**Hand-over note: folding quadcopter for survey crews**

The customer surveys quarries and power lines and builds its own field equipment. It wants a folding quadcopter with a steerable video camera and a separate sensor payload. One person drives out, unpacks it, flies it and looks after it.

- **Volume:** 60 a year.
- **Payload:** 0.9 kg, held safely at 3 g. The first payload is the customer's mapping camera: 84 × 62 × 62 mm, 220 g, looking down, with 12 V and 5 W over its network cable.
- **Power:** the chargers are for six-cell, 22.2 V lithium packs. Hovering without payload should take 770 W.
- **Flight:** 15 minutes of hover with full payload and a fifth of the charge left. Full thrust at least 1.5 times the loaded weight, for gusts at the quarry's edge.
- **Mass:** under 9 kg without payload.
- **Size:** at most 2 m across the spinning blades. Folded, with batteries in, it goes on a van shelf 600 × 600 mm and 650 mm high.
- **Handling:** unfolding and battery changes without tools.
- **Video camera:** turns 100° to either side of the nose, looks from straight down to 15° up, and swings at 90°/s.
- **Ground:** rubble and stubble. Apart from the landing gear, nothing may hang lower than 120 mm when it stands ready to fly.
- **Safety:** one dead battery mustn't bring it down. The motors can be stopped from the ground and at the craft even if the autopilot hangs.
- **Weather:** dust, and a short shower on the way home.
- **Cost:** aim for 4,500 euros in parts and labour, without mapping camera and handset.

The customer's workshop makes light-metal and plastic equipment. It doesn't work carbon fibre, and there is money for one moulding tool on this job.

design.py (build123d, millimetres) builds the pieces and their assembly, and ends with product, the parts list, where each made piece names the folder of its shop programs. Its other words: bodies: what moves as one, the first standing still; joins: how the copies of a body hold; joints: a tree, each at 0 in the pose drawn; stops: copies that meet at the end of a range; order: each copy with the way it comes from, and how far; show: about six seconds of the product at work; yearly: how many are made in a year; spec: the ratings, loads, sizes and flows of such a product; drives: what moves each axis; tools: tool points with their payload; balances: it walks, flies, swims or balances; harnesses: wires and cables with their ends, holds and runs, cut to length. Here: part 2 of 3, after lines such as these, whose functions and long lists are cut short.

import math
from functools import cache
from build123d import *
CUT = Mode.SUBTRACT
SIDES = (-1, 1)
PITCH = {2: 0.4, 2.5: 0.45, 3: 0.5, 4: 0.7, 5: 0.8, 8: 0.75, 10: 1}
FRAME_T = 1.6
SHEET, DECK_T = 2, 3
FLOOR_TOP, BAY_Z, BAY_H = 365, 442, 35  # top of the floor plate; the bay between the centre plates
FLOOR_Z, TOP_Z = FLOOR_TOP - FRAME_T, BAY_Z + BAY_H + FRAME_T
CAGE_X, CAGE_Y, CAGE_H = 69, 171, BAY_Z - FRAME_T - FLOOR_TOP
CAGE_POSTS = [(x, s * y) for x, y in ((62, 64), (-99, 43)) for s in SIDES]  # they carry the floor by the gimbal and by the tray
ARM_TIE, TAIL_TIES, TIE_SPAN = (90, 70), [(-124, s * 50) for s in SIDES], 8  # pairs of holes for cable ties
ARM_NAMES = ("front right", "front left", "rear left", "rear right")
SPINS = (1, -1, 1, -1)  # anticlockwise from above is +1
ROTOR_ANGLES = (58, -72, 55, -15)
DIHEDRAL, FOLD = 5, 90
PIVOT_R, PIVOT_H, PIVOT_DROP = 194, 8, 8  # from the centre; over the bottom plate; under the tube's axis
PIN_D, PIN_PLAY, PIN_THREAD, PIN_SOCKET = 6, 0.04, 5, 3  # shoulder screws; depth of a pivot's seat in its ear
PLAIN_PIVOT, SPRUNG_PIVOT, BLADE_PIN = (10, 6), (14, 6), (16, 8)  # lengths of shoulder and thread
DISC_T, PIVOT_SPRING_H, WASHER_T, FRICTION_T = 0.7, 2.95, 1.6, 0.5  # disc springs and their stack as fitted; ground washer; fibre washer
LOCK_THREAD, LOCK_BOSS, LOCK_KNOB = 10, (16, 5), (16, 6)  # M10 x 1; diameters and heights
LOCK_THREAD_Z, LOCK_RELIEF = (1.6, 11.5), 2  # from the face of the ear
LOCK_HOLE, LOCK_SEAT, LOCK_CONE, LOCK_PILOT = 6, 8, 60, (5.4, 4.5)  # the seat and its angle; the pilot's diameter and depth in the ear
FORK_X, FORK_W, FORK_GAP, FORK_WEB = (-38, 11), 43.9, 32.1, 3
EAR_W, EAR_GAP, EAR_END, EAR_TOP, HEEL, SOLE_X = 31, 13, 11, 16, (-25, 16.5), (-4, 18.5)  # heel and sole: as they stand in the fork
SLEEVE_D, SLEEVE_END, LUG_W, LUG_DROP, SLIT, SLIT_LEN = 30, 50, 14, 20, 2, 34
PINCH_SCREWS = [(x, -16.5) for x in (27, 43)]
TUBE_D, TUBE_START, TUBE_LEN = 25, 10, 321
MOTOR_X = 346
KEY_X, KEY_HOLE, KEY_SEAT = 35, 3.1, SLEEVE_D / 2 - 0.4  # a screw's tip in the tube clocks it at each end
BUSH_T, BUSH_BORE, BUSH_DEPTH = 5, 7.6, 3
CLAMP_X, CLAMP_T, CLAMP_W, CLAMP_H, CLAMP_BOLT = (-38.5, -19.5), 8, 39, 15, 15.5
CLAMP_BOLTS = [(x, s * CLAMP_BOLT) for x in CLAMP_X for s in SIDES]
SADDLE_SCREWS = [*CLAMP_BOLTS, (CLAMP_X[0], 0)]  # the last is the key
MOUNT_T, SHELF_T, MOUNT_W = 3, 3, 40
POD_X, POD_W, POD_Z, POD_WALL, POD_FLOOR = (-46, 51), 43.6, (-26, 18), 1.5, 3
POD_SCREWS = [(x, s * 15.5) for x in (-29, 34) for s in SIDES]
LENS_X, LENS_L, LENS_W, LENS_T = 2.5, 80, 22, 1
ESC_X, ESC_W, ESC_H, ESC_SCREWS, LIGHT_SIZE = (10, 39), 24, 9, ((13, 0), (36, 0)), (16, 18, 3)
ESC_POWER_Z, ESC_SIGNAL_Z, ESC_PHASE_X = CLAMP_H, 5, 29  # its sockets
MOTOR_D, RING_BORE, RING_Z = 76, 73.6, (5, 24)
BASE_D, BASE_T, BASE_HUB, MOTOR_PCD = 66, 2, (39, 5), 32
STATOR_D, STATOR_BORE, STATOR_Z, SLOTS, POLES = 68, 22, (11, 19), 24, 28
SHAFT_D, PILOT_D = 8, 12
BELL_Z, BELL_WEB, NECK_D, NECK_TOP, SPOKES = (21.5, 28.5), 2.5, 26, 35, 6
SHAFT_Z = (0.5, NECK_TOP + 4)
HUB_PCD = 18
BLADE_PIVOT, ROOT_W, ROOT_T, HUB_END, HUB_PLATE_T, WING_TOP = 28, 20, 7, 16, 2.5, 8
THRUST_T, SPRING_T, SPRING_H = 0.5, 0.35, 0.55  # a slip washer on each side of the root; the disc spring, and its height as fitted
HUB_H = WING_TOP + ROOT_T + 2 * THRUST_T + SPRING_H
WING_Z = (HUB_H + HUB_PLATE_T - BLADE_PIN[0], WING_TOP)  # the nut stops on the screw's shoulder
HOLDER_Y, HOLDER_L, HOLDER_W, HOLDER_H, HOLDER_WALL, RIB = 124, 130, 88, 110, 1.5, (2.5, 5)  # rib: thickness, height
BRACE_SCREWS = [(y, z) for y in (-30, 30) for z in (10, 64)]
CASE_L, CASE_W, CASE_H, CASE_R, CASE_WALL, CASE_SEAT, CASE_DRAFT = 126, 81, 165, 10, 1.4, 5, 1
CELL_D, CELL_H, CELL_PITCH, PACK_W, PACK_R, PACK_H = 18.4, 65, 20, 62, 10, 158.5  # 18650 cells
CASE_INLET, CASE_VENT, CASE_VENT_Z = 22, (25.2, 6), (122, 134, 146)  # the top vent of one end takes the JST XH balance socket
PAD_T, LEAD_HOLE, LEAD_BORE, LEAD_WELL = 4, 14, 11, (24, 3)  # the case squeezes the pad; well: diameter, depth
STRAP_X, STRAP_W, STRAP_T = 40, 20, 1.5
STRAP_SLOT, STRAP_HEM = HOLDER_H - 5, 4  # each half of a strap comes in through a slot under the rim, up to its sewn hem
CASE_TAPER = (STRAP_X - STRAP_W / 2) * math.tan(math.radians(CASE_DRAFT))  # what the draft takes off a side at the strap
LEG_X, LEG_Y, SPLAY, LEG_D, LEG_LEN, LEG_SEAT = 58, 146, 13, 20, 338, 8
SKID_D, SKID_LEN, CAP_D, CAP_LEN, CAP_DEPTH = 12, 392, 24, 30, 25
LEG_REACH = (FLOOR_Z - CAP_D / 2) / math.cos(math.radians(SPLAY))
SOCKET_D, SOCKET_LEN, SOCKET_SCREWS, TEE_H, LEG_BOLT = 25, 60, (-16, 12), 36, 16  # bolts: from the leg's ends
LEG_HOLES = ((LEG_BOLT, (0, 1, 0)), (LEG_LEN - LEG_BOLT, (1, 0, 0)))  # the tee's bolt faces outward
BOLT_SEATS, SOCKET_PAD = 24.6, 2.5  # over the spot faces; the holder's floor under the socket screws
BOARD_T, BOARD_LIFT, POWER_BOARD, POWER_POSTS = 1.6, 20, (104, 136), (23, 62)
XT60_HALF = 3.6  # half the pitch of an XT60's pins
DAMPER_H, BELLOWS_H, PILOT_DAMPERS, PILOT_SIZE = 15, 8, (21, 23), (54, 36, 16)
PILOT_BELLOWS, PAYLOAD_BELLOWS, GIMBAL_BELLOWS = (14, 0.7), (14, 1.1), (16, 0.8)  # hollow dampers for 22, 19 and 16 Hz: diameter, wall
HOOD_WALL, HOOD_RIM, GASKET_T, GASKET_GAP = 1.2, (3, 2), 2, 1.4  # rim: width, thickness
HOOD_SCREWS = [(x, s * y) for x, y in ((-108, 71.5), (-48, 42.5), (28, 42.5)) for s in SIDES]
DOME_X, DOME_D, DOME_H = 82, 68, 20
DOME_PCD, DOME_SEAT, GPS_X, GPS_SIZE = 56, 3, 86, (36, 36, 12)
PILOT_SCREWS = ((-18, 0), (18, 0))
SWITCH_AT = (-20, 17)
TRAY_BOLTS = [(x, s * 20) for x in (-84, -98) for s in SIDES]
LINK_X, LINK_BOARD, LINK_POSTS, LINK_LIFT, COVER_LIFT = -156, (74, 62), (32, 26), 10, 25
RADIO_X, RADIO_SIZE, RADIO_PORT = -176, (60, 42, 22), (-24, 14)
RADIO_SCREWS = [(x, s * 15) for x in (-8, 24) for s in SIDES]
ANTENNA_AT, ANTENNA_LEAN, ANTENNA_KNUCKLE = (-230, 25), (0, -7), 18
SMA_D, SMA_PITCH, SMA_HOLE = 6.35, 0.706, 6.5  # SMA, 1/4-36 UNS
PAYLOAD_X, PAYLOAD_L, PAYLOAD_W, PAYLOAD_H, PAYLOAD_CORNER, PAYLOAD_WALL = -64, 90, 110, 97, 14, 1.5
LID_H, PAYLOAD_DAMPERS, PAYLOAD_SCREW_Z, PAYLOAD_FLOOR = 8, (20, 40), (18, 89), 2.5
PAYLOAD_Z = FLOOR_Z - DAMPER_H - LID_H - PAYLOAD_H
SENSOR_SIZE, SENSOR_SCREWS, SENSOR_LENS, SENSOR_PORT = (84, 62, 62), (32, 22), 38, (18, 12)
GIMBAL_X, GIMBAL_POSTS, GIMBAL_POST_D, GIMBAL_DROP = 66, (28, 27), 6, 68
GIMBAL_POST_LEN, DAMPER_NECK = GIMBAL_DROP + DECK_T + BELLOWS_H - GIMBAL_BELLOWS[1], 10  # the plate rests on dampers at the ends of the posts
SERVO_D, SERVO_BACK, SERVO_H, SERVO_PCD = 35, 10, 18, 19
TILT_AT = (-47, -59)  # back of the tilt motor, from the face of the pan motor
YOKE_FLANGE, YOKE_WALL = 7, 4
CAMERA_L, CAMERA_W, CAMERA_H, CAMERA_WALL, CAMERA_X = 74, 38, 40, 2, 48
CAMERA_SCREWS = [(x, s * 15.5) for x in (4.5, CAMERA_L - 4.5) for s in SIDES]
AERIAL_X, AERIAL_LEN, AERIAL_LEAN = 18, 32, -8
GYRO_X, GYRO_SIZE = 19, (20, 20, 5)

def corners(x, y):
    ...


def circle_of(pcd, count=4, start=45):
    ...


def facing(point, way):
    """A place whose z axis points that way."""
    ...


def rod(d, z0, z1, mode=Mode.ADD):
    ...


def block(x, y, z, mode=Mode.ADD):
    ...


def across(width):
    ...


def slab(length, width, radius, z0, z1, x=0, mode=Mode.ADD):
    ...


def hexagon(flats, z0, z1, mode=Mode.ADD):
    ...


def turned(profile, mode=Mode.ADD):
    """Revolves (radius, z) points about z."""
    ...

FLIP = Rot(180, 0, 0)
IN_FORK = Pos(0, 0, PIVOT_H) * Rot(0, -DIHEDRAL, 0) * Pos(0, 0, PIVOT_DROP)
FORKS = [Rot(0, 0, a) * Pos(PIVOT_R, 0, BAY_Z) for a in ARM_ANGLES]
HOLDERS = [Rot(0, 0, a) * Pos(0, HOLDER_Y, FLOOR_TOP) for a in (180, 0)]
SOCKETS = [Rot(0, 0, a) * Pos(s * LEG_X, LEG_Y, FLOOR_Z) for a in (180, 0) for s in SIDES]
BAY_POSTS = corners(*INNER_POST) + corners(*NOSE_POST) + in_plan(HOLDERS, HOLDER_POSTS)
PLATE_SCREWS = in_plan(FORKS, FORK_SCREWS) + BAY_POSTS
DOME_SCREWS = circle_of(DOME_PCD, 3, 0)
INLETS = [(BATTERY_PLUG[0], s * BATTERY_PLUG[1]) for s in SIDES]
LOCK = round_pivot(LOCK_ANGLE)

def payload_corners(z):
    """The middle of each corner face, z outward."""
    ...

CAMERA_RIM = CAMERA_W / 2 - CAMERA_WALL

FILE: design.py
@cache
def make_motor_bell():
    """Spoked cap, flux ring and shaft; a seam runs between cap and ring."""
    r, neck, (low, high) = MOTOR_D / 2, NECK_D / 2, BELL_Z
    with BuildPart() as bell:
        turned([(RING_BORE / 2, RING_Z[0]), (r, RING_Z[0]), (r, RING_Z[1] - 0.4), (r - 0.4, RING_Z[1]), (r, RING_Z[1] + 0.4), (r, high - 1.5), (r - 1.5, high),
                (neck, high), (neck, NECK_TOP - 0.4), (neck - 0.4, NECK_TOP), (0, NECK_TOP), (0, high - BELL_WEB), (r - 3, high - BELL_WEB), (r - 3, low), (RING_BORE / 2, low)])
        with BuildSketch(Plane.XY.offset(low)) as windows:
            Circle(r - 5)
            Circle(neck + 3, mode=CUT)
            with PolarLocations(20, SPOKES):
                Rectangle(40, 6, mode=CUT)
            fillet(windows.vertices(), 3.5)
        extrude(amount=high - low, mode=CUT)
        rod(SHAFT_D, *SHAFT_Z)
        rod(PILOT_D, SHAFT_Z[0], BASE_T - 0.05)
        rod(PILOT_D - PIN_PLAY, STATOR_Z[1] + 2.05, SHAFT_Z[1])
        chamfer(bell.edges().sort_by(Axis.Z)[-1], 0.5)
        with Locations(circle_of(HUB_PCD)):
            rod(3, low, NECK_TOP, CUT)
    return bell.part


@cache
def make_stator():  # steel laminations and copper coils as one solid
    low, high = STATOR_Z
    with BuildPart() as stator:
        with BuildSketch(Plane.XY.offset(low)):
            Circle(STATOR_D / 2)
            Circle(STATOR_D / 2 - 1.2, mode=CUT)
            with PolarLocations(STATOR_D / 2, SLOTS, 180 / SLOTS):
                Rectangle(4, 2, mode=CUT)
            with PolarLocations(27, SLOTS):
                Rectangle(13, 2.6)
            Circle(22)
            Circle(STATOR_BORE / 2 + 0.02, mode=CUT)
        extrude(amount=high - low)
        with PolarLocations(27.5, SLOTS):  # coils
            block(across(9), across(5.4), (low - 3, high + 3))
    return stator.part


@cache
def make_magnet_ring():
    with BuildPart() as magnets:
        with BuildSketch(Plane.XY.offset(STATOR_Z[0] - 0.5)):
            Circle(RING_BORE / 2 - 0.03)
            Circle(STATOR_D / 2 + 0.5, mode=CUT)
            with PolarLocations(STATOR_D / 2 + 1, POLES):
                Rectangle(2.4, 1.2, mode=CUT)
        extrude(amount=BELL_Z[0] - STATOR_Z[0] + 0.5)
    return magnets.part


@cache
def make_speed_controller():
    """Sockets: XT60 and throttle toward the tube, MR30 on top for the phases, the lamp's at the far end."""
    near, far = ESC_X
    with BuildPart() as esc:
        slab(far - near, ESC_W, 2, 0, ESC_H, sum(ESC_X) / 2)
        slab(10, ESC_W, 2, ESC_H, ESC_POWER_Z + 6, near + 5)
        block((near, near + 8), across(16), (ESC_POWER_Z - 4.3, ESC_POWER_Z + 4.3), CUT)
        with Locations([facing((near, s * XT60_HALF, ESC_POWER_Z), (1, 0, 0)) for s in SIDES]):
            rod(4, 0.5, 8)
        block((ESC_PHASE_X - 3, ESC_PHASE_X + 3), across(12), (ESC_H - 6, ESC_H), CUT)
        with Locations([(x, 0, ESC_SIGNAL_Z) for x in ESC_X]):
            Box(2, 7, 4.5, mode=CUT)
        with Locations(*ESC_SCREWS):
            rod(2.5, 0, 5, CUT)
    return esc.part


@cache
def make_unit(size, radius=2, screws=(), d=3):
    """A cased unit standing on z = 0, with tapped holes in that face."""
    with BuildPart() as unit:
        slab(size[0], size[1], radius, 0, size[2])
        chamfer(unit.edges().group_by(Axis.Z)[-1], radius / 2)
        for x, y in screws:
            with Locations((x, y)):
                rod(d, 0, 7, CUT)
    return unit.part


@cache
def make_radio():
    """A recessed band runs round the case, between its two covers."""
    with BuildPart() as radio:
        add(make_unit(RADIO_SIZE, 3, tuple(RADIO_SCREWS)))
        with BuildSketch(Plane.YZ):
            Rectangle(2 * RADIO_SIZE[1], 3 * RADIO_SIZE[2])
            RectangleRounded(RADIO_SIZE[1] - 3, 2 * RADIO_SIZE[2] - 3, 1.5, mode=CUT)
        extrude(amount=6, mode=CUT)
    return radio.part


@cache
def make_aerial_whip():
    with BuildPart() as whip:
        rod(4.9, 0, CAMERA_WALL)
        rod(7, -1, 0)
        with Locations(Rot(0, AERIAL_LEAN, 0)):
            rod(1.6, -AERIAL_LEN, 0)
    return whip.part


@cache
def make_aerial_tip():
    with BuildPart() as tip:
        turned([(0, -9), (2, -9), (2.5, -8.5), (2.5, -3), (1.2, -2), (1.2, 0), (0, 0)])
    return tip.part


@cache
def make_sensor():
    with BuildPart() as sensor:
        add(make_unit(SENSOR_SIZE, 5, tuple(corners(*SENSOR_SCREWS))))
        rod(SENSOR_LENS, -PAYLOAD_FLOOR, 0)
        rod(SENSOR_LENS - 6, -PAYLOAD_FLOOR, -1, CUT)
    return sensor.part


@cache
def make_camera():
    with BuildPart() as camera:
        add(make_unit((28, 28, 24), 2, ((-10, 0), (10, 0)), 2.5))
        rod(14, 24, 40)
        rod(11, 39, 40, CUT)
    return camera.part


@cache
def make_servo_stator():
    with BuildPart() as stator:
        rod(SERVO_D, 0, SERVO_BACK)
        rod(10.06, 3, SERVO_BACK, CUT)
        with Locations(circle_of(SERVO_PCD)):
            rod(2.5, 0, 5, CUT)
    return stator.part


@cache
def make_servo_rotor():
    with BuildPart() as rotor:
        rod(SERVO_D, SERVO_BACK + 0.5, SERVO_H)
        chamfer(rotor.edges().sort_by(Axis.Z)[-1], 0.8)
        rod(10, 3, SERVO_H)
        with Locations(circle_of(SERVO_PCD)):
            rod(2.5, SERVO_H - 5, SERVO_H, CUT)
    return rotor.part


CELL_FRAMES = (0, CELL_H - 8, 2 * CELL_H - 12)


@cache
def make_cell_pack():
    """Two tiers of nine cells in frames, under the protection board."""
    with BuildPart() as pack:
        for z in CELL_FRAMES:
            slab(PACK_W, PACK_W, PACK_R, z, z + 20)
        slab(PACK_W - 4, PACK_W - 4, 8, CELL_FRAMES[2], PACK_H)
        rod(LEAD_WELL[0], PACK_H - LEAD_WELL[1], PACK_H, CUT)
        slab(2 * CELL_PITCH, 2 * CELL_PITCH, 5, 0, CELL_FRAMES[2], mode=CUT)  # air passes between the cells
        with GridLocations(CELL_PITCH, CELL_PITCH, 3, 3):
            rod(CELL_D, 2, 2 * CELL_H)
    return pack.part


@cache
def make_balance_socket():
    with BuildPart() as socket:
        block((-7, 0), across(CASE_VENT[0] - 0.2), across(CASE_VENT[1] - 0.2))
        block((-5, 0), across(CASE_VENT[0] - 2), across(CASE_VENT[1] - 2), CUT)
    return socket.part


@cache
def make_strap():  # both halves as one solid
    """The hook half and the loop half, closed over the battery."""
    slot = STRAP_SLOT - CASE_SEAT + CASE_TAPER
    with BuildSketch() as inside:
        with Locations((0, CASE_H / 2)):
            RectangleRounded(CASE_W - 2 * CASE_TAPER, CASE_H - 2 * CASE_TAPER, CASE_R - CASE_TAPER)
    with BuildPart() as strap:
        with BuildSketch(Plane.YZ):
            offset(inside.sketch, STRAP_T)
            Rectangle(2 * CASE_W, 2 * slot - STRAP_T, mode=CUT)
            with Locations((0, slot)):
                Rectangle(HOLDER_W + STRAP_HEM, STRAP_T)
                with GridLocations(HOLDER_W + STRAP_HEM, 0, 2, 1):
                    Rectangle(STRAP_HEM, STRAP_HEM + 0.5)
            with Locations((CASE_W / 2, CASE_H - 42)):  # the closed-over end
                Rectangle(2 * STRAP_T, 32, align=Align.MIN)
            add(inside.sketch, mode=CUT)
        extrude(amount=STRAP_W / 2, both=True)
    return strap.part


@cache
def make_grommet():
    with BuildPart() as grommet:
        rod(LEAD_HOLE + 5, -3.5, 2)
        fillet(grommet.edges().filter_by(GeomType.CIRCLE), 1)
        rod(LEAD_HOLE + 5, -1.5, 0, CUT)
        rod(LEAD_HOLE, -1.5, 0)
        Hole(LEAD_BORE / 2)
    return grommet.part


def bellows(d, wall, z):
    """A hollow, flattened ball, from z up."""
    with BuildSketch(Plane.XZ) as section:
        with Locations((0, z + BELLOWS_H / 2)):
            SlotOverall(d, BELLOWS_H)
            SlotOverall(d - 2 * wall, BELLOWS_H - 2 * wall, mode=CUT)
            Rectangle(d, d, align=(Align.MAX, Align.CENTER), mode=CUT)
    revolve(section.sketch, Axis.Z)


@cache
def make_damper(d, wall):
    end, neck = (DAMPER_H - BELLOWS_H) / 2, (d - BELLOWS_H) / 2
    boss = [(0, 0), (neck + 1.5, 0), (neck + 1.5, end - 1.5), (neck, end), (neck, end + wall), (0, end + wall)]
    with BuildPart() as damper:
        bellows(d, wall, end)
        turned(boss)
        turned([(r, DAMPER_H - z) for r, z in boss[::-1]])
        Hole(3 / 2)
    return damper.part


@cache
def make_gimbal_damper():
    """Its neck is buttoned into the plate, whose underside is z = 0; its floor is screwed to the end of the post."""
    d, wall = GIMBAL_BELLOWS
    with BuildPart() as damper:
        bellows(d, wall, -BELLOWS_H)
        rod(DAMPER_NECK + 2, -wall, 0)
        rod(DAMPER_NECK, 0, DECK_T)
        rod(DAMPER_NECK + 2, DECK_T, DECK_T + 1)
        rod(DAMPER_NECK - 2 * wall, -BELLOWS_H / 2, DECK_T + 1, CUT)
        Hole(3.2 / 2)
    return damper.part


@cache
def make_tether():
    """A cable tie through floor plate and payload lid, with 5 mm of slack."""
    height = FRAME_T + DAMPER_H + 2 + 5
    with BuildPart() as tether:
        with BuildSketch(Plane.YZ), Locations((0, FRAME_T - height / 2)):
            RectangleRounded(TIE_SPAN + 1, height + 2, 2)
            RectangleRounded(TIE_SPAN - 1, height, 1, mode=CUT)
        extrude(amount=2.5 / 2, both=True)
        block(across(4.5), across(4.5), (FRAME_T, FRAME_T + 3.5))
    return tether.part


@cache
def make_antenna_socket():
    with BuildPart() as socket:
        hexagon(8, 0, 2)
        rod(SMA_D, -10, 0)
        rod(4, 2, 8)
    return socket.part


@cache
def make_antenna_base():  # the knuckle is drawn as set, with no joint
    with BuildPart() as base:
        rod(9.5, -10, 0)
        rod(7, -ANTENNA_KNUCKLE, -10)
        with Locations((0, 0, -ANTENNA_KNUCKLE)):
            Sphere(4.5)
        rod(SMA_D, -6.5, 0, CUT)
    return base.part


@cache
def make_antenna_rod():
    with BuildPart() as whip:
        turned([(0, -104), (4, -104), (6, -102), (6.5, -14), (5.5, -10), (5.5, 2), (0, 2)])
        Sphere(4.5, mode=CUT)
    return whip.part


@cache
def make_switch():
    with BuildPart() as switch:
        rod(8, -SHEET, 4)
        rod(5, 4, 8)
        rod(12, -12, -SHEET)
    return switch.part


# ---- Standard parts

@cache
def make_button_screw(d, length):
    head, high, key = {2.5: (4.7, 1.4, 1.5), 3: (5.7, 1.65, 2), 4: (7.6, 2.2, 2.5)}[d]
    with BuildPart() as screw:
        turned([(0, 0), (head / 2, 0), (head / 2, 0.15 * high), (0.45 * head, 0.42 * high), (0.35 * head, 0.75 * high), (0.22 * head, high), (0, high)])
        rod(d, -length, 0)
        hexagon(key, 0.4, high, CUT)
    return screw.part


@cache
def make_cap_screw(length):
    with BuildPart() as screw:
        rod(5.5, 0, 3)
        rod(3, -length, 0)
        hexagon(2.5, 1.4, 3, CUT)
    return screw.part


@cache
def make_sunk_screw(length):
    with BuildPart() as screw:
        turned([(0, -length), (1.5, -length), (1.5, -1.86), (3.36, 0), (0, 0)])
        hexagon(2, -1.3, 0, CUT)
    return screw.part


@cache
def make_tapping_screw(d, length):
    with BuildPart() as screw:
        turned([(0, -length), (0.1 * d, -length), (d / 2, 0.8 * d - length), (d / 2, 0), (0.95 * d, 0), (0.95 * d, 0.48 * d), (0.62 * d, 0.83 * d), (0, 0.83 * d)])
        with PolarLocations(0, 2, angular_range=180):
            block(across(d), across(0.2 * d), (0.4 * d, d), CUT)
    return screw.part


@cache
def make_shoulder_screw(shoulder, thread):
    with BuildPart() as screw:
        rod(10, 0, 3)
        chamfer(screw.edges().sort_by(Axis.Z)[-1], 0.5)
        rod(PIN_D - PIN_PLAY, -shoulder, 0)
        rod(PIN_THREAD, -shoulder - thread, -shoulder)
        hexagon(3, 0.5, 3, CUT)
    return screw.part


@cache
def make_nut(d, flats, high, collar=0):
    with BuildPart() as nut:
        hexagon(flats, 0, high)
        if collar:
            rod(flats - 0.5, high, high + collar)
        Hole(d / 2)
    return nut.part


@cache
def make_stud_standoff():
    with BuildPart() as standoff:
        hexagon(5.5, 0, COVER_LIFT)
        rod(3, -6, 0)
        rod(3, COVER_LIFT - 8, COVER_LIFT, CUT)
    return standoff.part


@cache
def make_insert(d, length):
    with BuildPart() as insert:
        rod(d + 1, -length, 0)
        Hole(d / 2)
    return insert.part


@cache
def make_disc_spring(disc, fitted, nested=1, rows=1):
    """A stack of disc springs as fitted: rows face each other, and the discs of a row are nested."""
    thick, row = nested * disc, fitted / rows
    with BuildPart() as spring:
        for k in range(rows):
            low, high, land = (6.25, 3.1, -0.4) if (rows - k) % 2 == 0 else (3.1, 6.25, 0.4)
            z0, z1 = k * row, (k + 1) * row
            turned([(low, z0), (low + land, z0), (high, z1 - thick), (high, z1), (high - land, z1), (low, z0 + thick)])
    return spring.part


# ---- Where every copy stands

def each(places, *inside):
    return [place * at for place in places for at in inside]


def spots(points, z, turn=Pos()):
    return [Pos(x, y, z) * turn for x, y in points]


ALONG_X = Rot(0, 90, 0)
ARMS = each(FORKS, IN_FORK)
# On one side of each hinge a stack of disc springs draws the ear and its fibre washer against the cheek.
CHEEKS = each(ARMS, facing((0, FORK_W / 2, -PIVOT_DROP), (0, 1, 0)))
PODS = each(ARMS, Pos(MOTOR_X, 0, 0))
MOTORS = each(PODS, Pos(0, 0, CLAMP_H + MOUNT_T))
ROTORS = [motor * Rot(0, 0, a) for motor, a in zip(MOTORS, ROTOR_ANGLES)]
HUBS = each(ROTORS, Pos(0, 0, NECK_TOP))
WINGS = each(HUBS, *[Rot(0, 0, a) * Pos(BLADE_PIVOT, 0, WING_Z[1]) for a in (0, 180)])
BLADES = each(WINGS, Pos(0, 0, THRUST_T))
CASES = each(HOLDERS, Pos(0, 0, CASE_SEAT - CASE_TAPER))
PACKS = each(CASES, Pos(0, 0, CASE_WALL + CASE_TAPER))
TEES = each(SOCKETS, Rot(SPLAY, 0, 0) * Pos(0, 0, -LEG_REACH))
SKIDS = each(TEES[::2], Pos(LEG_X, 0, 0))
LEG_BOLTS = [tee * facing((0, 0, LEG_SEAT + z), (s * x, y, 0)) for tee, s in zip(TEES, 2 * SIDES) for z, (x, y, _) in LEG_HOLES]
BRACE_SEATS = each(HOLDERS, *[facing((s * CAGE_X, y, z), (s, 0, 0)) for s in SIDES for y, z in BRACE_SCREWS])
SHELF_Z = -CLAMP_H - SHELF_T
POWER_Z = BAY_Z + BOARD_LIFT
PILOT_Z = TOP_Z + DAMPER_H + SHEET
TRAY_Z = FLOOR_TOP + DECK_T
LINK = Pos(LINK_X, 0, TRAY_Z + LINK_LIFT)
SWITCH = LINK * Pos(*SWITCH_AT, BOARD_T + COVER_LIFT + SHEET)
RADIO = Pos(RADIO_X, 0, FLOOR_TOP)
ANTENNAS = [Pos(ANTENNA_AT[0], s * ANTENNA_AT[1], TRAY_Z) for s in SIDES]
PAYLOAD = Pos(PAYLOAD_X, 0, PAYLOAD_Z)
HANGER = Pos(PAYLOAD_X, 0, FLOOR_Z)
GIMBAL = Pos(GIMBAL_X, 0, FLOOR_Z - GIMBAL_DROP - DECK_T)
PAN = GIMBAL * Pos(0, 0, -SERVO_H)
TILT = PAN * Pos(TILT_AT[0], 0, TILT_AT[1])
CAMERA = TILT * Pos(SERVO_H, 0, 0)
AERIAL = CAMERA * Pos(AERIAL_X, 0, -CAMERA_H / 2)

AT = {
    "Bottom plate": [Pos(0, 0, BAY_Z - FRAME_T)],
    "Top plate": [Pos(0, 0, TOP_Z - FRAME_T)],
    "Floor plate": [Pos(0, 0, FLOOR_Z)],
    "Cage brace": [Rot(0, 0, a) * Pos(CAGE_X, 0, FLOOR_TOP) * Location(Plane.YZ) for a in (0, 180)],
    "Cage post": spots(CAGE_POSTS, FLOOR_TOP),
    "Cage screw": spots(CAGE_POSTS, FLOOR_Z, FLIP) + spots(CAGE_POSTS, BAY_Z),
    "Nose fairing": [Pos(0, 0, BAY_Z)],
    "Bay standoff": spots(BAY_POSTS, BAY_Z),
    "Bottom screw": spots(PLATE_SCREWS, BAY_Z - FRAME_T, FLIP),
    "Top screw": spots(PLATE_SCREWS, TOP_Z),
    "Brace insert": BRACE_SEATS,
    "Brace screw": each(BRACE_SEATS, Pos(0, 0, SHEET)),

    "Arm fork": FORKS,
    "Arm sleeve": ARMS,
    "Friction washer": each(ARMS, *[facing((0, s * EAR_W / 2, -PIVOT_DROP), (0, s, 0)) for s in SIDES]),
    "Pivot screw": each(ARMS, facing((0, PIN_SOCKET - EAR_W / 2 - PLAIN_PIVOT[0], -PIVOT_DROP), (0, -1, 0))),
    "Pivot spring": each(CHEEKS, Pos(0, 0, PIVOT_SPRING_H) * FLIP),
    "Pivot washer": each(CHEEKS, Pos(0, 0, PIVOT_SPRING_H)),
    "Sprung pivot screw": each(CHEEKS, Pos(0, 0, PIVOT_SPRING_H + WASHER_T)),
    "Lock pin": each(FORKS, LOCK * Pos(0, 0, EAR_W / 2)),
    "Pinch screw": each(ARMS, *[facing((x, LUG_W / 2 - 1, z), (0, 1, 0)) for x, z in PINCH_SCREWS]),
    "Key screw": each(ARMS, Pos(KEY_X, 0, KEY_SEAT)),
    "Arm tube": each(ARMS, Pos(TUBE_START, 0, 0) * ALONG_X),
    "Wire bush": each(ARMS, Pos(TUBE_START + BUSH_DEPTH, 0, 0) * ALONG_X, Pos(TUBE_START + TUBE_LEN - BUSH_DEPTH, 0, 0) * ALONG_X * FLIP),
    "Clamp saddle": each(PODS, *[Pos(x, 0, 0) * Location(Plane.YZ) for x in CLAMP_X]),
    "Tube clamp": each(PODS, *[Pos(x, 0, 0) * FLIP * Location(Plane.YZ) for x in CLAMP_X]),
    "Motor plate": each(PODS, Pos(0, 0, CLAMP_H)),
    "Controller shelf": each(PODS, Pos(0, 0, SHELF_Z)),
    "Saddle screw": each(MOTORS, *spots(SADDLE_SCREWS, 0)),
    "Clamp bolt": each(PODS, *spots(CLAMP_BOLTS, SHELF_Z, FLIP)),
    "Speed controller": each(PODS, Pos(0, 0, -CLAMP_H)),
    "Controller screw": each(PODS, *spots(ESC_SCREWS, SHELF_Z, FLIP)),
    "Position light": each(PODS, Pos(sum(ESC_X) / 2, 0, SHELF_Z) * FLIP),
    "Red pod": PODS[:2],
    "Blue pod": PODS[2:],
    "Pod lens": each(PODS, Pos(LENS_X, 0, POD_Z[0])),
    "Pod screw": each(PODS, *spots(POD_SCREWS, SHELF_Z - 3, FLIP)),

    "Motor base": MOTORS,
    "Stator": MOTORS,
    "Motor screw": each(MOTORS, *spots(circle_of(MOTOR_PCD), -MOUNT_T, FLIP)),
    "Motor bell": ROTORS,
    "Magnet ring": ROTORS,
    "Propeller hub": HUBS,
    "Hub plate": each(HUBS, Pos(0, 0, HUB_H)),
    "Hub screw": each(HUBS, *spots(circle_of(HUB_PCD), HUB_H + HUB_PLATE_T)),
    "Blade CCW": BLADES[0:2] + BLADES[4:6],
    "Blade CW": BLADES[2:4] + BLADES[6:8],
    "Blade washer": WINGS,
    "Spring seat": each(BLADES, Pos(0, 0, ROOT_T)),
    "Disc spring": each(BLADES, Pos(0, 0, ROOT_T + THRUST_T)),
    "Blade screw": each(WINGS, Pos(0, 0, HUB_H + HUB_PLATE_T - WING_TOP)),
    "Blade nut": each(WINGS, Pos(0, 0, WING_Z[0] - WING_TOP) * FLIP),

    "Battery holder": HOLDERS,
    "Battery shell": each(CASES, Pos(), Rot(0, 0, 180)),
    "Cell pack": PACKS,
    "Cell pad": each(PACKS, Pos(0, 0, PACK_H)),
    "Balance socket": each(CASES, Pos(CASE_L / 2, 0, CASE_VENT_Z[-1])),
    "Lead grommet": each(CASES, Pos(0, 0, CASE_H)),
    "Battery strap": each(CASES, *[Pos(s * STRAP_X, 0, 0) for s in SIDES]),

    "Leg socket": SOCKETS,
    "Socket insert": each(SOCKETS, *[Pos(0, y, 0) for y in SOCKET_SCREWS]),
    "Socket screw": each(SOCKETS, *[Pos(0, y, FRAME_T + SOCKET_PAD) for y in SOCKET_SCREWS]),
    "Leg": each(TEES, Pos(0, 0, LEG_SEAT)),
    "Skid tee": TEES,
    "Leg bolt": each(LEG_BOLTS, Pos(0, 0, BOLT_SEATS / 2)),
    "Leg nut": each(LEG_BOLTS, FLIP * Pos(0, 0, BOLT_SEATS / 2)),
    "Skid": each(SKIDS, ALONG_X * Pos(0, 0, -SKID_LEN / 2)),
    "Front cap": [Pos(skid.position) * ALONG_X * Pos(0, 0, SKID_LEN / 2 - CAP_DEPTH) for skid in SKIDS],
    "Rear cap": [Pos(skid.position) * ALONG_X * FLIP * Pos(0, 0, SKID_LEN / 2 - CAP_DEPTH) for skid in SKIDS],

    "Power board": [Pos(0, 0, POWER_Z)],
    "Board post": spots(corners(*POWER_POSTS), BAY_Z),
    "Board post screw": spots(corners(*POWER_POSTS), BAY_Z - FRAME_T, FLIP),
    "Board screw": spots(corners(*POWER_POSTS), POWER_Z + BOARD_T),
    "Damper": each([HANGER], *spots(corners(*PAYLOAD_DAMPERS), 0, FLIP)),
    "Pilot damper": spots(corners(*PILOT_DAMPERS), TOP_Z),
    "Damper screw": spots(corners(*PILOT_DAMPERS), TOP_Z - FRAME_T, FLIP) + spots(corners(*PILOT_DAMPERS), PILOT_Z)
    + each([HANGER], *spots(corners(*PAYLOAD_DAMPERS), FRAME_T), *spots(corners(*PAYLOAD_DAMPERS), -DAMPER_H - 2, FLIP)),
    "Pilot tray": [Pos(0, 0, PILOT_Z - SHEET)],
    "Flight controller": [Pos(0, 0, PILOT_Z)],
    "Pilot screw": spots(PILOT_SCREWS, PILOT_Z - SHEET, FLIP),
    "Satellite receiver": [Pos(GPS_X, 0, TOP_Z)],
    "Dome": [Pos(DOME_X, 0, TOP_Z)],
    "Dome screw": each([Pos(DOME_X, 0, TOP_Z)], *spots(DOME_SCREWS, DOME_SEAT)),
    "Hood": [Pos(0, 0, TOP_Z)],
    "Hood gasket": [Pos(0, 0, TOP_Z)],
    "Hood screw": spots(HOOD_SCREWS, TOP_Z + GASKET_GAP + HOOD_RIM[1]),
    "Inlet collar": spots(INLETS, TOP_Z),
    "Arming switch": [SWITCH],
    "Switch nut": [SWITCH],

    "Radio tray": [Pos(0, 0, FLOOR_TOP)],
    "Tray bolt": spots(TRAY_BOLTS, TRAY_Z),
    "Tray nut": spots(TRAY_BOLTS, FLOOR_Z, FLIP),
    "Radio": [RADIO * FLIP],
    "Radio screw": each([RADIO], *spots(RADIO_SCREWS, DECK_T)),
    "Link board": [LINK],
    "Link post": each([LINK], *spots(corners(*LINK_POSTS), -LINK_LIFT)),
    "Cover post": each([LINK], *spots(corners(*LINK_POSTS), BOARD_T)),
    "Board cover": [LINK * Pos(0, 0, BOARD_T + COVER_LIFT)],
    "Link screw": each([LINK], *spots(corners(*LINK_POSTS), -LINK_LIFT - DECK_T, FLIP), *spots(corners(*LINK_POSTS), BOARD_T + COVER_LIFT + SHEET)),
    "Antenna socket": ANTENNAS,
    "Antenna nut": each(ANTENNAS, Pos(0, 0, -DECK_T) * FLIP),
    "Antenna base": each(ANTENNAS, Pos(0, 0, -DECK_T - 2)),
    "Antenna rod": [at * Pos(0, 0, -DECK_T - 2 - ANTENNA_KNUCKLE) * Rot(0, a, 0) for at, a in zip(ANTENNAS, ANTENNA_LEAN)],

    "Payload housing": [PAYLOAD],
    "Payload base": [PAYLOAD],
    "Payload lid": [PAYLOAD * Pos(0, 0, PAYLOAD_H)],
    "Payload tether": each([HANGER], *[Pos(0, s * PAYLOAD_DAMPERS[1]) for s in SIDES]),
    "Payload screw": each([PAYLOAD], *[at for z in PAYLOAD_SCREW_Z for at in payload_corners(z)]),
    "Mapping sensor": [PAYLOAD * Pos(0, 0, PAYLOAD_FLOOR)],
    "Sensor screw": each([PAYLOAD], *spots(corners(*SENSOR_SCREWS), 0, FLIP)),

    "Gimbal post": each([GIMBAL], *spots(corners(*GIMBAL_POSTS), GIMBAL_BELLOWS[1] - BELLOWS_H)),
    "Gimbal plate": [GIMBAL],
    "Gimbal damper": each([GIMBAL], *spots(corners(*GIMBAL_POSTS), 0)),
    "Post washer": each([GIMBAL], *spots(corners(*GIMBAL_POSTS), -BELLOWS_H, FLIP)),
    "Post screw": each([GIMBAL], *spots(corners(*GIMBAL_POSTS), -BELLOWS_H - 1, FLIP), *spots(corners(*GIMBAL_POSTS), DECK_T + GIMBAL_DROP + FRAME_T)),
    "Plug guard": [GIMBAL * Pos(0, 0, DECK_T)],
    "Gimbal stator": [GIMBAL * FLIP, TILT * ALONG_X],
    "Gimbal rotor": [GIMBAL * FLIP, TILT * ALONG_X],
    "Gimbal arm": [PAN],
    "Short gimbal screw": each([GIMBAL * Pos(0, 0, DECK_T), CAMERA * ALONG_X * Pos(0, 0, CAMERA_WALL)], *spots(circle_of(SERVO_PCD), 0)),
    "Long gimbal screw": each([PAN, TILT * ALONG_X], *spots(circle_of(SERVO_PCD), -YOKE_WALL, FLIP)),
    "Camera case": [CAMERA],
    "Camera cover": [CAMERA],
    "Camera": [CAMERA * Pos(CAMERA_X, -CAMERA_RIM, 0) * Rot(-90, 0, 0)],
    "Gimbal controller": [CAMERA * Pos(GYRO_X, -CAMERA_RIM, 0) * Rot(-90, 0, 0)],
    "Aerial whip": [AERIAL],
    "Aerial tip": [AERIAL * Rot(0, AERIAL_LEAN, 0) * Pos(0, 0, -AERIAL_LEN)],
    "Camera screw": each([CAMERA], *[facing((CAMERA_X + s * 10, -CAMERA_W / 2, 0), (0, -1, 0)) for s in SIDES]),
    "Cover screw": each([CAMERA], *[facing((x, CAMERA_W / 2, z), (0, 1, 0)) for x, z in CAMERA_SCREWS]),
}


# ---- Parts list

def tapped(d, points, start, end, male=False):
    return [{"male": male, "d": d, "pitch": PITCH.get(d, SMA_PITCH), "from": [x, y, start], "to": [x, y, end]} for x, y in points]


def unit(name, material, finish, grams, threads=()):
    return {"bought": name, "material": material, "finish": finish, "grams": grams, "threads": list(threads)}


def shoulder_screw(shoulder, thread):
    return unit(f"low-head shoulder screw {PIN_D} x {shoulder}, M{PIN_THREAD}, class 12.9, with locking patch", "steel", DARK_STEEL, round(2.7 + 0.22 * shoulder),
                tapped(PIN_THREAD, [(0, 0)], -shoulder, -shoulder - thread, True))


def lock_thread(place, start, end, male):
    first, last = ([round(v, 3) for v in (place * Pos(0, 0, z)).position] for z in (start, end))
    return {"male": male, "d": LOCK_THREAD, "pitch": PITCH[LOCK_THREAD], "from": first, "to": last}


def damper(hardness, rate):
    return unit(f"hollow silicone mount 14 x 15, {hardness} Shore A, {rate} N/mm, M3 inserts at both ends", "silicone", "black rubber", 1.5,
                tapped(3, [(0, 0)], 0, 4.2) + tapped(3, [(0, 0)], DAMPER_H, DAMPER_H - 4.2))


LAMINATE, NYLON, ALLOY = "phenolic laminate", "PA12", "aluminium 6061-T6"
TUBE = PLATE = "aluminium 7075-T6"
CARBON, GREY, BLACK, GRAPHITE, DARK_STEEL = "#26272a plastic", "#3e4048 plastic", "#232427 anodised", "#3c3e43 anodised", "blackened steel"
MOTOR = "brushless outrunner motor 76 x 35, 24 slots, 28 poles, 240 rpm/V, 22 V 650 W, with ball bearings, balanced to G2.5"
BLADE = "folding blade 26 x 5.8 inch, {}, carbon-filled nylon with a steel root bush, from a pair matched to 5 g mm"
SKID_CAP = "ribbed rubber end cap 24 x 30 for 12 mm tube, {}"
ANTENNA = "2.4 GHz rod antenna with SMA plug and stiff knuckle"
VIDEO_AERIAL = "5.8 GHz whip aerial with a brass tip and U.FL lead"
GIMBAL_MOTOR = "gimbal servo motor 35 x 18, 12 V 3 W, with bearings, encoder, driver and slip ring"
DISC_SPRING = "disc spring DIN 2093 {} 12.5 x 6.2 x {}"

PIECES = {
    "Bottom plate": {"folder": "bottom_plate", "material": PLATE, "finish": BLACK},
    "Top plate": {"folder": "top_plate", "material": PLATE, "finish": BLACK},
    "Floor plate": {"folder": "floor_plate", "material": PLATE, "finish": BLACK},
    "Cage brace": {"folder": "cage_brace", "material": LAMINATE, "finish": "#55575a plastic"},
    "Cage post": {"folder": "cage_post", "material": ALLOY, "finish": BLACK},
    "Cage screw": {"bought": "ISO7380 M3x8", "finish": DARK_STEEL},
    "Nose fairing": {"folder": "nose_fairing", "material": NYLON, "finish": "#1480e0 plastic"},
    "Bay standoff": unit("round aluminium standoff M3 x 35, tapped through", "aluminium", BLACK, 1.3, tapped(3, [(0, 0)], 0, BAY_H)),
    "Bottom screw": {"bought": "ISO7380 M3x8", "finish": DARK_STEEL},
    "Top screw": {"bought": "ISO7380 M3x8", "finish": DARK_STEEL},
    "Brace insert": {"bought": "INSERT M3x4"},
    "Brace screw": {"bought": "ISO7380 M3x6", "finish": DARK_STEEL},
    "Arm fork": {"folder": "arm_fork", "material": ALLOY, "finish": BLACK, "threads": [lock_thread(LOCK, FORK_GAP / 2, FORK_W / 2 + LOCK_BOSS[1], False)]},
    "Arm sleeve": {"folder": "arm_sleeve", "material": ALLOY, "finish": BLACK},
    "Friction washer": unit("fibre friction washer 6.2 x 15 x 0.5", LAMINATE, "#5a2a20 plastic", 0.1),
    "Pivot screw": shoulder_screw(*PLAIN_PIVOT),
    "Pivot spring": unit(DISC_SPRING.format("A", DISC_T) + ", stack of 2 x 2, free height 3.4, 1320 N at 2.95", "spring steel", DARK_STEEL, 2),
    "Pivot washer": unit("hardened and ground washer 6.1 x 14 x 1.6, thickness within 0.02", "steel", DARK_STEEL, 1.6),
    "Sprung pivot screw": shoulder_screw(*SPRUNG_PIVOT),
    "Lock pin": {"folder": "lock_pin", "material": "stainless steel 303", "finish": "stainless steel", "threads": [lock_thread(Pos(), *LOCK_THREAD_Z, True)]},
    "Pinch screw": {"bought": "ISO4762 M3x12"},
    "Key screw": {"bought": "ISO7380 M3x5", "finish": DARK_STEEL},
    "Arm tube": {"folder": "arm_tube", "material": TUBE, "finish": GRAPHITE},
    "Wire bush": {"folder": "wire_bush", "material": "rubber EPDM", "finish": "black rubber"},
    "Clamp saddle": {"folder": "clamp_saddle", "material": ALLOY, "finish": BLACK},
    "Tube clamp": {"folder": "tube_clamp", "material": ALLOY, "finish": BLACK},
    "Motor plate": {"folder": "motor_plate", "material": ALLOY, "finish": BLACK},
    "Controller shelf": {"folder": "controller_shelf", "material": ALLOY, "finish": BLACK},
    "Saddle screw": {"bought": "ISO10642 M3x8"},
    "Clamp bolt": {"bought": "ISO4762 M3x25"},
    "Speed controller": unit("sensorless brushless speed controller 6S 25 V 40 A, non-regenerative (diode freewheeling), with adjustable current limit and a fused accessory outlet",
                             "aluminium", BLACK, 26, tapped(2.5, ESC_SCREWS, 0, 5)),
    "Controller screw": {"bought": "ISO7380 M2.5x6", "finish": DARK_STEEL},
    "Position light": unit("self-adhesive LED module 25 V 0.5 W", "PC", "white plastic", 2),

    "Red pod": {"folder": "pod", "material": NYLON, "finish": "#dc2448 plastic"},
    "Blue pod": {"folder": "pod", "material": NYLON, "finish": "#1462c8 plastic"},
    "Pod lens": {"folder": "pod_lens", "material": "acrylic", "finish": "white plastic"},
    "Pod screw": {"bought": "ISO7380 M2.5x6", "finish": DARK_STEEL},
    "Motor base": unit(MOTOR, "aluminium", BLACK, 39, tapped(3, circle_of(MOTOR_PCD), 0, BASE_HUB[1])),
    "Stator": unit(MOTOR, "copper", "copper", 115),
    "Motor screw": {"bought": "ISO7380 M3x8", "finish": DARK_STEEL},
    "Motor bell": unit(MOTOR, "aluminium", BLACK, 95, tapped(3, circle_of(HUB_PCD), NECK_TOP, BELL_Z[1] - BELL_WEB)),
    "Magnet ring": unit(MOTOR, "steel", "nickel", 36),
    "Propeller hub": {"folder": "propeller_hub", "material": ALLOY, "finish": "aluminium"},
    "Hub plate": {"folder": "hub_plate", "material": ALLOY, "finish": "aluminium"},
    "Hub screw": {"bought": "ISO7380 M3x25"},
    "Blade CCW": unit(BLADE.format("anticlockwise"), "PA6", GREY, 33),
    "Blade CW": unit(BLADE.format("clockwise"), "PA6", GREY, 33),
    "Blade washer": unit("PTFE-faced steel thrust washer 6.2 x 15 x 0.5", "steel", DARK_STEEL, 0.5),
    "Spring seat": unit("stainless shim washer 6.1 x 15 x 0.5", "stainless steel 304", "stainless steel", 0.6),
    "Disc spring": unit(DISC_SPRING.format("C", SPRING_T) + ", free height 0.8, 136 N at 0.55", "spring steel", DARK_STEEL, 0.25),
    "Blade screw": shoulder_screw(*BLADE_PIN),
    "Blade nut": {"bought": "ISO7040 M5", "finish": DARK_STEEL},
    "Battery holder": {"folder": "battery_holder", "material": NYLON, "finish": GREY},
    "Battery shell": {"folder": "battery_shell", "material": "PC-ABS", "finish": "#4a5058 plastic"},
    "Cell pack": unit("Li-ion battery pack 6S3P of high-drain cells 22.2 V 9 Ah 90 A with protection board, fuse, thermistor and balance lead", "steel", "#3c8a58 plastic", 890),
    "Cell pad": {"folder": "cell_pad", "material": "foam", "finish": "dark grey foam"},
    "Balance socket": unit("JST XH 9 socket housing of the balance lead", "PA6", "white plastic", 1.5),
    "Lead grommet": unit("rubber grommet, bore 11, for a 14 mm hole in 1.5 mm", "rubber", "black rubber", 1),
    "Battery strap": {**unit("hook-and-loop strap 20 mm, in two halves of 170 with hemmed ends", "fabric", "#45454c fabric", 5), "flexible": True},
    "Leg socket": {"folder": "leg_socket", "material": NYLON, "finish": GREY},
    "Socket insert": {"bought": "INSERT M4x6"},
    "Socket screw": {"bought": "ISO7380 M4x10", "finish": DARK_STEEL},
    "Leg": {"folder": "leg", "material": TUBE, "finish": GRAPHITE},
    "Skid tee": {"folder": "skid_tee", "material": NYLON, "finish": GREY},
    "Leg bolt": {"bought": "ISO7380 M3x30", "finish": DARK_STEEL},
    "Leg nut": {"bought": "ISO10511 M3", "finish": DARK_STEEL},
    "Skid": {"folder": "skid", "material": TUBE, "finish": GRAPHITE},
    "Front cap": unit(SKID_CAP.format("orange"), "rubber EPDM", "#f04a38 rubber", 11),
    "Rear cap": unit(SKID_CAP.format("black"), "rubber EPDM", "black rubber", 11),
    "Power board": {"folder": "power_board", "material": "FR4", "finish": "green plastic"},
    "Board post": unit("nylon standoff M3 x 20, tapped through", "PA6", "black plastic", 0.5, tapped(3, [(0, 0)], 0, BOARD_LIFT)),
    "Board post screw": {"bought": "ISO7380 M3x10", "finish": DARK_STEEL},
    "Board screw": {"bought": "ISO7380 M3x8", "finish": DARK_STEEL},
    "Damper": damper(50, 1.15),
    "Pilot damper": damper(30, 0.24),
    "Damper screw": {"bought": "ISO7380 M3x6", "finish": DARK_STEEL},
    "Pilot tray": {"folder": "pilot_tray", "material": LAMINATE, "finish": CARBON},
    "Flight controller": unit("flight controller 5 V 2.5 W with gyros, accelerometers and barometer", "ABS", "black plastic", 38, tapped(3, PILOT_SCREWS, 0, 7)),
    "Pilot screw": {"bought": "ISO7380 M3x8", "finish": DARK_STEEL},
    "Satellite receiver": unit("self-adhesive GNSS receiver with patch antenna and compass 5 V 0.5 W", "ABS", "light grey plastic", 24),
    "Dome": {"folder": "dome", "material": NYLON, "finish": "white plastic"},
    "Dome screw": {"bought": "ISO7380 M3x6", "finish": DARK_STEEL},
    "Hood": {"folder": "hood", "material": NYLON, "finish": CARBON},
    "Hood gasket": {"folder": "hood_gasket", "material": "foam", "finish": "dark grey foam"},
    "Hood screw": {"bought": "ISO7380 M3x6", "finish": DARK_STEEL},
    "Inlet collar": {"folder": "inlet_collar", "material": "rubber EPDM", "finish": "black rubber"},
    "Arming switch": unit("latching push button switch 24 V 0.5 A with leads, M8 bush", "brass", "red plastic", 5, tapped(8, [(0, 0)], -SHEET, 4, True)),
    "Switch nut": unit("panel nut M8 x 0.75", "brass", "nickel", 0.8, tapped(8, [(0, 0)], 0, 2)),
    "Radio tray": {"folder": "radio_tray", "material": LAMINATE, "finish": CARBON},
    "Tray bolt": {"bought": "ISO7380 M3x10", "finish": DARK_STEEL},
    "Tray nut": {"bought": "ISO10511 M3", "finish": DARK_STEEL},
    "Radio": unit("2.4 GHz data and control radio 12 V 6 W with Ethernet and serial ports and a stop output", "aluminium", "#8a8890 paint", 60, tapped(3, RADIO_SCREWS, 0, 7)),
    "Radio screw": {"bought": "ISO7380 M3x8", "finish": DARK_STEEL},
    "Link board": {"folder": "link_board", "material": "FR4", "finish": "green plastic"},
    "Link post": unit("aluminium standoff M3 x 10, tapped through", "aluminium", BLACK, 0.6, tapped(3, [(0, 0)], 0, LINK_LIFT)),
    "Cover post": unit("aluminium standoff M3 x 25, male and female", "aluminium", BLACK, 1.7, tapped(3, [(0, 0)], 0, -6, True) + tapped(3, [(0, 0)], COVER_LIFT, COVER_LIFT - 8)),
    "Board cover": {"folder": "board_cover", "material": LAMINATE, "finish": CARBON},
    "Link screw": {"bought": "ISO7380 M3x8", "finish": DARK_STEEL},
    "Antenna socket": unit("SMA bulkhead socket", "brass", "brass", 3, tapped(SMA_D, [(0, 0)], 0, -10, True)),
    "Antenna nut": unit("SMA panel nut 1/4-36", "brass", "brass", 0.4, tapped(SMA_D, [(0, 0)], 0, 2)),
    "Antenna base": unit(ANTENNA, "ABS", "black plastic", 5, tapped(SMA_D, [(0, 0)], 0, -6.5)),
    "Antenna rod": unit(ANTENNA, "ABS", GREY, 11),
    "Payload housing": {"folder": "payload_housing", "material": NYLON, "finish": GREY},
    "Payload base": {"folder": "payload_base", "material": NYLON, "finish": GREY},
    "Payload lid": {"folder": "payload_lid", "material": NYLON, "finish": "light grey plastic"},
    "Payload tether": {**unit("nylon cable tie 2.5 x 100, 80 N", "PA6", "black plastic", 0.3), "flexible": True},
    "Payload screw": {"bought": "TAPPING 2.9x9.5", "finish": DARK_STEEL},
    "Mapping sensor": unit("downward mapping camera 12 V 5 W, powered over Ethernet", "aluminium", BLACK, 220, tapped(3, corners(*SENSOR_SCREWS), 0, 7)),
    "Sensor screw": {"bought": "ISO7380 M3x8", "finish": DARK_STEEL},
    "Gimbal post": {"folder": "gimbal_post", "material": ALLOY, "finish": "#d8403c anodised"},
    "Gimbal plate": {"folder": "gimbal_plate", "material": LAMINATE, "finish": CARBON},
    "Gimbal damper": unit("hollow silicone damping ball 16 x 8 with a grommet neck, 30 Shore A, 0.5 N/mm", "silicone", "black rubber", 0.6),
    "Post washer": unit("wide washer 3.2 x 12 x 1", "steel", DARK_STEEL, 0.8),
    "Post screw": {"bought": "ISO7380 M3x8", "finish": DARK_STEEL},
    "Plug guard": {"folder": "plug_guard", "material": NYLON, "finish": CARBON},
    "Gimbal stator": unit(GIMBAL_MOTOR, "aluminium", BLACK, 24, tapped(2.5, circle_of(SERVO_PCD), 0, 5)),
    "Gimbal rotor": unit(GIMBAL_MOTOR, "aluminium", BLACK, 18, tapped(2.5, circle_of(SERVO_PCD), SERVO_H, SERVO_H - 5)),
    "Gimbal arm": {"folder": "gimbal_arm", "material": NYLON, "finish": CARBON},
    "Short gimbal screw": {"bought": "ISO7380 M2.5x6", "finish": DARK_STEEL},
    "Long gimbal screw": {"bought": "ISO7380 M2.5x8", "finish": DARK_STEEL},
    "Camera case": {"folder": "camera_case", "material": NYLON, "finish": CARBON},
    "Camera cover": {"folder": "camera_cover", "material": NYLON, "finish": CARBON},
    "Camera": unit("video camera with transmitter 12 V 2 W", "ABS", "black plastic", 30, tapped(2.5, [(-10, 0), (10, 0)], 0, 7)),
    "Gimbal controller": unit("self-adhesive gimbal stabiliser module with gyros and accelerometers 12 V 0.5 W", "ABS", "black plastic", 4),
    "Aerial whip": unit(VIDEO_AERIAL, "copper", "black plastic", 1),
    "Aerial tip": unit(VIDEO_AERIAL, "brass", "brass", 1),
    "Camera screw": {"bought": "ISO7380 M2.5x8", "finish": DARK_STEEL},
    "Cover screw": {"bought": "TAPPING 2.2x9.5", "finish": DARK_STEEL},
}


def copies(piece, share=0, of=1):
    """The names of a piece's copies, or of one of several equal shares of them."""
    count = len(AT[piece]) // of
    return [f"{piece}-{share * count + k + 1}" for k in range(count)]


def on_arm(k, *pieces):
    return [name for piece in pieces for name in copies(piece, k, 4)]


def place_of(name):
    piece, _, number = name.rpartition("-")
    return AT[piece][int(number) - 1]


def point(place, x=0, y=0, z=0):
    return [round(v, 3) for v in (place * Pos(x, y, z)).position]


def way(place, x=0, y=0, z=0):
    return [round(v, 6) for v in ((place * Pos(x, y, z)).position - place.position).normalized()]


def joined(piece, other, how):
    """Joins each copy of a piece to its share of the copies of another."""
    ours, theirs = copies(piece), copies(other)
    return [[name, theirs[k * len(theirs) // len(ours)], how] for k, name in enumerate(ours)]


POD_NAMES = copies("Red pod") + copies("Blue pod")
BLADE_NAMES = [copies("Blade CCW" if spin > 0 else "Blade CW", k // 2, 2) for k, spin in enumerate(SPINS)]

# Screws in metal threads go in with medium threadlocker; through bolts have nylon-insert nuts.
JOINS = [
    *joined("Arm sleeve", "Arm tube", "clamp"), *joined("Clamp saddle", "Arm tube", "clamp"), *joined("Tube clamp", "Arm tube", "clamp"),
    *joined("Wire bush", "Arm tube", "press"), *joined("Friction washer", "Arm sleeve", "glue"), *joined("Position light", "Controller shelf", "glue"),
    *[[lens, pod, "glue"] for lens, pod in zip(copies("Pod lens"), POD_NAMES)],
    *joined("Brace insert", "Battery holder", "press"), *joined("Socket insert", "Leg socket", "press"),  # knurled, and melted in with a hot tip
    *[[*copies("Battery shell", k, 2), "glue"] for k in range(2)], *joined("Balance socket", "Battery shell", "glue"), *joined("Cell pad", "Cell pack", "glue"),
    *joined("Battery strap", "Battery holder", "tie"),  # led through the wall's slots and closed by hook and loop
    *joined("Skid tee", "Skid", "glue"), *joined("Front cap", "Skid", "press"), *joined("Rear cap", "Skid", "press"),
    *joined("Satellite receiver", "Top plate", "glue"), *joined("Hood gasket", "Top plate", "glue"), *joined("Inlet collar", "Top plate", "glue"),
    *joined("Payload tether", "Floor plate", "tie"), *joined("Plug guard", "Gimbal plate", "glue"),
    *joined("Gimbal controller", "Camera case", "glue"), *joined("Aerial whip", "Camera case", "glue"),
]

# ---- Bodies, joints and drives

LOCK_TRAVEL = 360 * (LOCK_PILOT[1] + 1) / PITCH[LOCK_THREAD]  # frees the arm, with half of the thread still in the fork
BODIES = {
    "frame": ["Bottom plate-1"],
    "gimbal yoke": ["Gimbal rotor-1", "Gimbal arm-1", "Gimbal stator-2", *copies("Long gimbal screw")],
    "camera": ["Gimbal rotor-2", "Camera case-1", "Camera cover-1", "Camera-1", "Gimbal controller-1", "Aerial whip-1", "Aerial tip-1",
               *copies("Short gimbal screw", 1, 2), *copies("Camera screw"), *copies("Cover screw")],
}
JOINTS = [
    {"name": "pan", "type": "hinge", "on": "frame", "moves": "gimbal yoke", "at": point(PAN), "axis": [0, 0, 1], "range": [-210, 30]},
    {"name": "tilt", "type": "hinge", "on": "gimbal yoke", "moves": "camera", "at": point(CAMERA), "axis": [1, 0, 0], "range": [-90, 20]},
]
DRIVES = [{"joint": joint, "by": [f"Gimbal stator-{k}", f"Gimbal rotor-{k}"], "rated": 0.04, "peak": 0.1, "speed": 120} for k, joint in ((1, "pan"), (2, "tilt"))]

for k, side in enumerate(ARM_NAMES):
    arm, lock, rotor = f"{side} arm", f"{side} lock", f"{side} rotor"
    BODIES[arm] = [POD_NAMES[k], *on_arm(
        k, "Arm sleeve", "Pivot screw", "Pinch screw", "Arm tube", "Wire bush", "Clamp saddle", "Tube clamp", "Motor plate", "Controller shelf",
        "Saddle screw", "Clamp bolt", "Speed controller", "Controller screw", "Position light", "Pod lens", "Pod screw",
        "Sprung pivot screw", "Pivot washer", "Friction washer", "Key screw", "Motor base", "Stator", "Motor screw")]
    BODIES[lock] = on_arm(k, "Lock pin")
    BODIES[rotor] = on_arm(k, "Motor bell", "Magnet ring", "Propeller hub", "Hub plate", "Hub screw", "Blade washer", "Disc spring", "Blade screw", "Blade nut")
    # The lock's cone holds the arm on a stop, spread or folded. Between them the sprung pivot brakes it with 3 N m, against 1.9 of its weight.
    JOINTS += [
        {"name": lock, "type": "screw", "on": "frame", "moves": lock, "at": point(AT["Lock pin"][k]), "axis": way(AT["Lock pin"][k], z=1),
         "pitch": PITCH[LOCK_THREAD], "range": [0, 2 * LOCK_TRAVEL], "comes_out": True},
        {"name": f"{side} fold", "type": "hinge", "on": "frame", "moves": arm, "at": point(FORKS[k], z=PIVOT_H), "axis": way(FORKS[k], y=1),
         "range": [0, FOLD], "holds_by": on_arm(k, "Lock pin", "Arm sleeve"),
         "after": {lock: LOCK_TRAVEL, rotor: 90 - ROTOR_ANGLES[k], f"{side} blade fold 1": 90, f"{side} blade fold 2": -90}},
        {"name": rotor, "type": "hinge", "on": arm, "moves": rotor, "at": point(MOTORS[k]), "axis": way(MOTORS[k], z=1)},
    ]
    # 240 rpm/V is 0.04 N m/A. Hover: 3,000 rpm, 0.5 N m, 13 A, 19 N. Full thrust, at the 22 A limit: 3,900 rpm, 0.88 N m, 33 N
    # The arms bend at 23 to 38 Hz, which the rotors pass on the ground as they run up to the 50 Hz of hover.
    DRIVES.append({"joint": rotor, "by": on_arm(k, "Stator", "Magnet ring"), "rated": 0.7, "peak": 0.88, "speed": 3900 * 6})
    for n, (blade, seat, spring) in enumerate(zip(BLADE_NAMES[k], on_arm(k, "Spring seat"), on_arm(k, "Disc spring")), 1):
        BODIES[f"{side} blade {n}"] = [blade, seat]
        JOINTS.append({"name": f"{side} blade fold {n}", "type": "hinge", "on": rotor, "moves": f"{side} blade {n}", "at": point(place_of(blade)),
                       "axis": way(MOTORS[k], z=1), "range": [-90, 90], "holds_by": [spring, seat]})  # 0.13 N m: it holds 0.04 of weight, and lets the spinning blade line up

STOPS = [{"joint": f"{side} fold", "at": at, "between": [f"Arm sleeve-{k}", f"Arm fork-{k}"]} for k, side in enumerate(ARM_NAMES, 1) for at in (0, FOLD)]

# ---- Order of assembly

UP, DOWN = (0, 0, 1), (0, 0, -1)


def put(names, side=UP, travel=45):
    """Steps that bring copies in from that side of their own frame: one step for each direction."""
    ways = {}
    for name in copies(names) if isinstance(names, str) else names:
        ways.setdefault(tuple(way(place_of(name), *side)), []).append(name)
    return [{"put": some, "from": list(direction), "travel": travel} for direction, some in ways.items()]


def group(name, steps, direction, travel=60):
    """Builds a sub-assembly aside, then brings it in."""
    return [{"group": name, "steps": steps}, {"put": [f"@{name}"], "from": list(direction), "travel": travel}]


def arm_steps(k):
    side, up, down = ARM_NAMES[k], way(ARMS[k], z=1), way(ARMS[k], z=-1)

    def fit(piece, direction=UP, travel=45):
        return put(on_arm(k, piece), direction, travel)

    motor = put(on_arm(k, "Motor base", "Stator", "Motor bell", "Magnet ring"))
    tube = [*fit("Arm tube"), *fit("Wire bush", DOWN), *fit("Arm sleeve", (-1, 0, 0)), *fit("Key screw"), *fit("Pinch screw"), *fit("Friction washer")]
    shelf = [*fit("Controller shelf"), *fit("Speed controller"), *fit("Controller screw"), *fit("Position light")]
    arm = [*fit("Motor plate"), *fit("Clamp saddle", (0, -1, 0)), *fit("Saddle screw"), *motor, *fit("Motor screw"),
           *group(f"{side} tube", tube, down), *fit("Tube clamp", (0, 1, 0)), *group(f"{side} shelf", shelf, down), *fit("Clamp bolt")]
    pivots = [*fit("Pivot screw", travel=20), *fit("Pivot spring", DOWN, 20), *fit("Pivot washer", travel=20), *fit("Sprung pivot screw", travel=25)]
    return [*group(f"{side} boom", arm, way(FORKS[k], x=1)), *pivots, *fit("Lock pin", travel=25)]


def pod_steps(k):
    pod = [*put([POD_NAMES[k]]), *put(on_arm(k, "Pod lens"), DOWN)]
    return [*group(f"{ARM_NAMES[k]} pod", pod, way(ARMS[k], z=-1)), *put(on_arm(k, "Pod screw"))]


def propeller_steps(k):
    stack = [on_arm(k, "Propeller hub"), on_arm(k, "Blade washer"), BLADE_NAMES[k], on_arm(k, "Spring seat"),
             on_arm(k, "Disc spring"), on_arm(k, "Hub plate"), on_arm(k, "Blade screw"), on_arm(k, "Blade nut")]
    return [*group(f"{ARM_NAMES[k]} propeller", [step for names in stack for step in put(names)], way(ARMS[k], z=1)), *put(on_arm(k, "Hub screw"))]


def holder_steps(k):
    steps = [*put(copies("Battery holder", k, 2)), *put(copies("Brace insert", k, 2)), {"put": copies("Battery strap", k, 2), "in_place": "threaded"}]
    return group(f"holder {k + 1}", steps, way(HOLDERS[k], y=1), 100)


def gear_steps(k):
    def fit(piece, direction=UP, travel=45):
        return put(copies(piece, k, 2), direction, travel)

    first, second = copies("Skid tee", k, 2)
    steps = [*fit("Skid"), *put([first], (-1, 0, 0), 170), *put([second], (1, 0, 0), 170), *fit("Front cap"), *fit("Rear cap"),
             *fit("Leg"), {"put": copies("Leg socket", k, 2), "from": way(TEES[2 * k], z=1), "travel": 60},
             *fit("Socket insert"), *fit("Leg bolt"), *fit("Leg nut", travel=15)]
    return [*group(f"landing gear {k + 1}", steps, DOWN), *fit("Socket screw", travel=130)]


def battery_steps(k):
    first, second = copies("Battery shell", k, 2)
    steps = [*put(copies("Cell pack", k, 2)), *put(copies("Cell pad", k, 2)), *put([first], (1, 0, 0), 80), *put(copies("Balance socket", k, 2), (1, 0, 0), 15),
             *put(copies("Lead grommet", k, 2), (-1, 0, 0)), *put([second], (1, 0, 0), 80)]
    return group(f"battery {k + 1}", steps, UP, 130)


GIMBAL_STEPS = [
    *put("Gimbal plate"), *put(["Gimbal stator-1", "Gimbal rotor-1"]), *put(copies("Short gimbal screw", 0, 2)),
    *put("Gimbal damper", DOWN), *put("Gimbal post"), *put("Post washer"), *put(copies("Post screw", 0, 2)),
    *put("Gimbal arm", DOWN), *put(copies("Long gimbal screw", 0, 2)), *put(["Gimbal stator-2", "Gimbal rotor-2"]), *put(copies("Long gimbal screw", 1, 2)),
    *put("Camera case", (1, 0, 0)), *put(copies("Short gimbal screw", 1, 2), travel=90), *put("Gimbal controller"), *put("Camera"), *put("Camera screw"),
    {"put": ["Aerial whip-1", "Aerial tip-1"], "from": list(DOWN), "travel": 15}, *put("Camera cover", (0, 1, 0)), *put("Cover screw")]
COVER_STEPS = [*put("Board cover"), *put("Arming switch", DOWN), *put("Switch nut")]
TRAY_STEPS = [
    *put("Radio tray"), *put("Link post"), *put(copies("Link screw", 0, 2)), *put("Radio"), *put("Radio screw"), *put("Antenna socket"), *put("Antenna nut"),
    *put("Link board"), *put("Cover post")]
SENSOR_STEPS = [*put("Payload base"), *put("Mapping sensor"), *put("Sensor screw"), *put("Payload housing", travel=80), *put(copies("Payload screw", 0, 2))]
FLOOR_STEPS = [
    *put("Floor plate"), *put("Cage post"), *put(copies("Cage screw", 0, 2)), *group("radio tray", TRAY_STEPS, UP), *put("Tray bolt"), *put("Tray nut"),
    *put("Damper"), *put(copies("Damper screw", 2, 4)), *put("Payload lid", DOWN), *put(copies("Damper screw", 3, 4)), {"put": copies("Payload tether"), "in_place": "threaded"},
    *group("payload", SENSOR_STEPS, DOWN), *put(copies("Payload screw", 1, 2), travel=15), *group("gimbal", GIMBAL_STEPS, DOWN), *put(copies("Post screw", 1, 2))]
PILOT_STEPS = [*put("Pilot tray"), *put("Flight controller"), *put("Pilot screw")]
DECK_STEPS = [
    *put("Top plate"), *put("Pilot damper"), *put(copies("Damper screw", 0, 4)), *group("autopilot", PILOT_STEPS, UP), *put(copies("Damper screw", 1, 4)),
    *put("Satellite receiver"), *put("Hood gasket")]
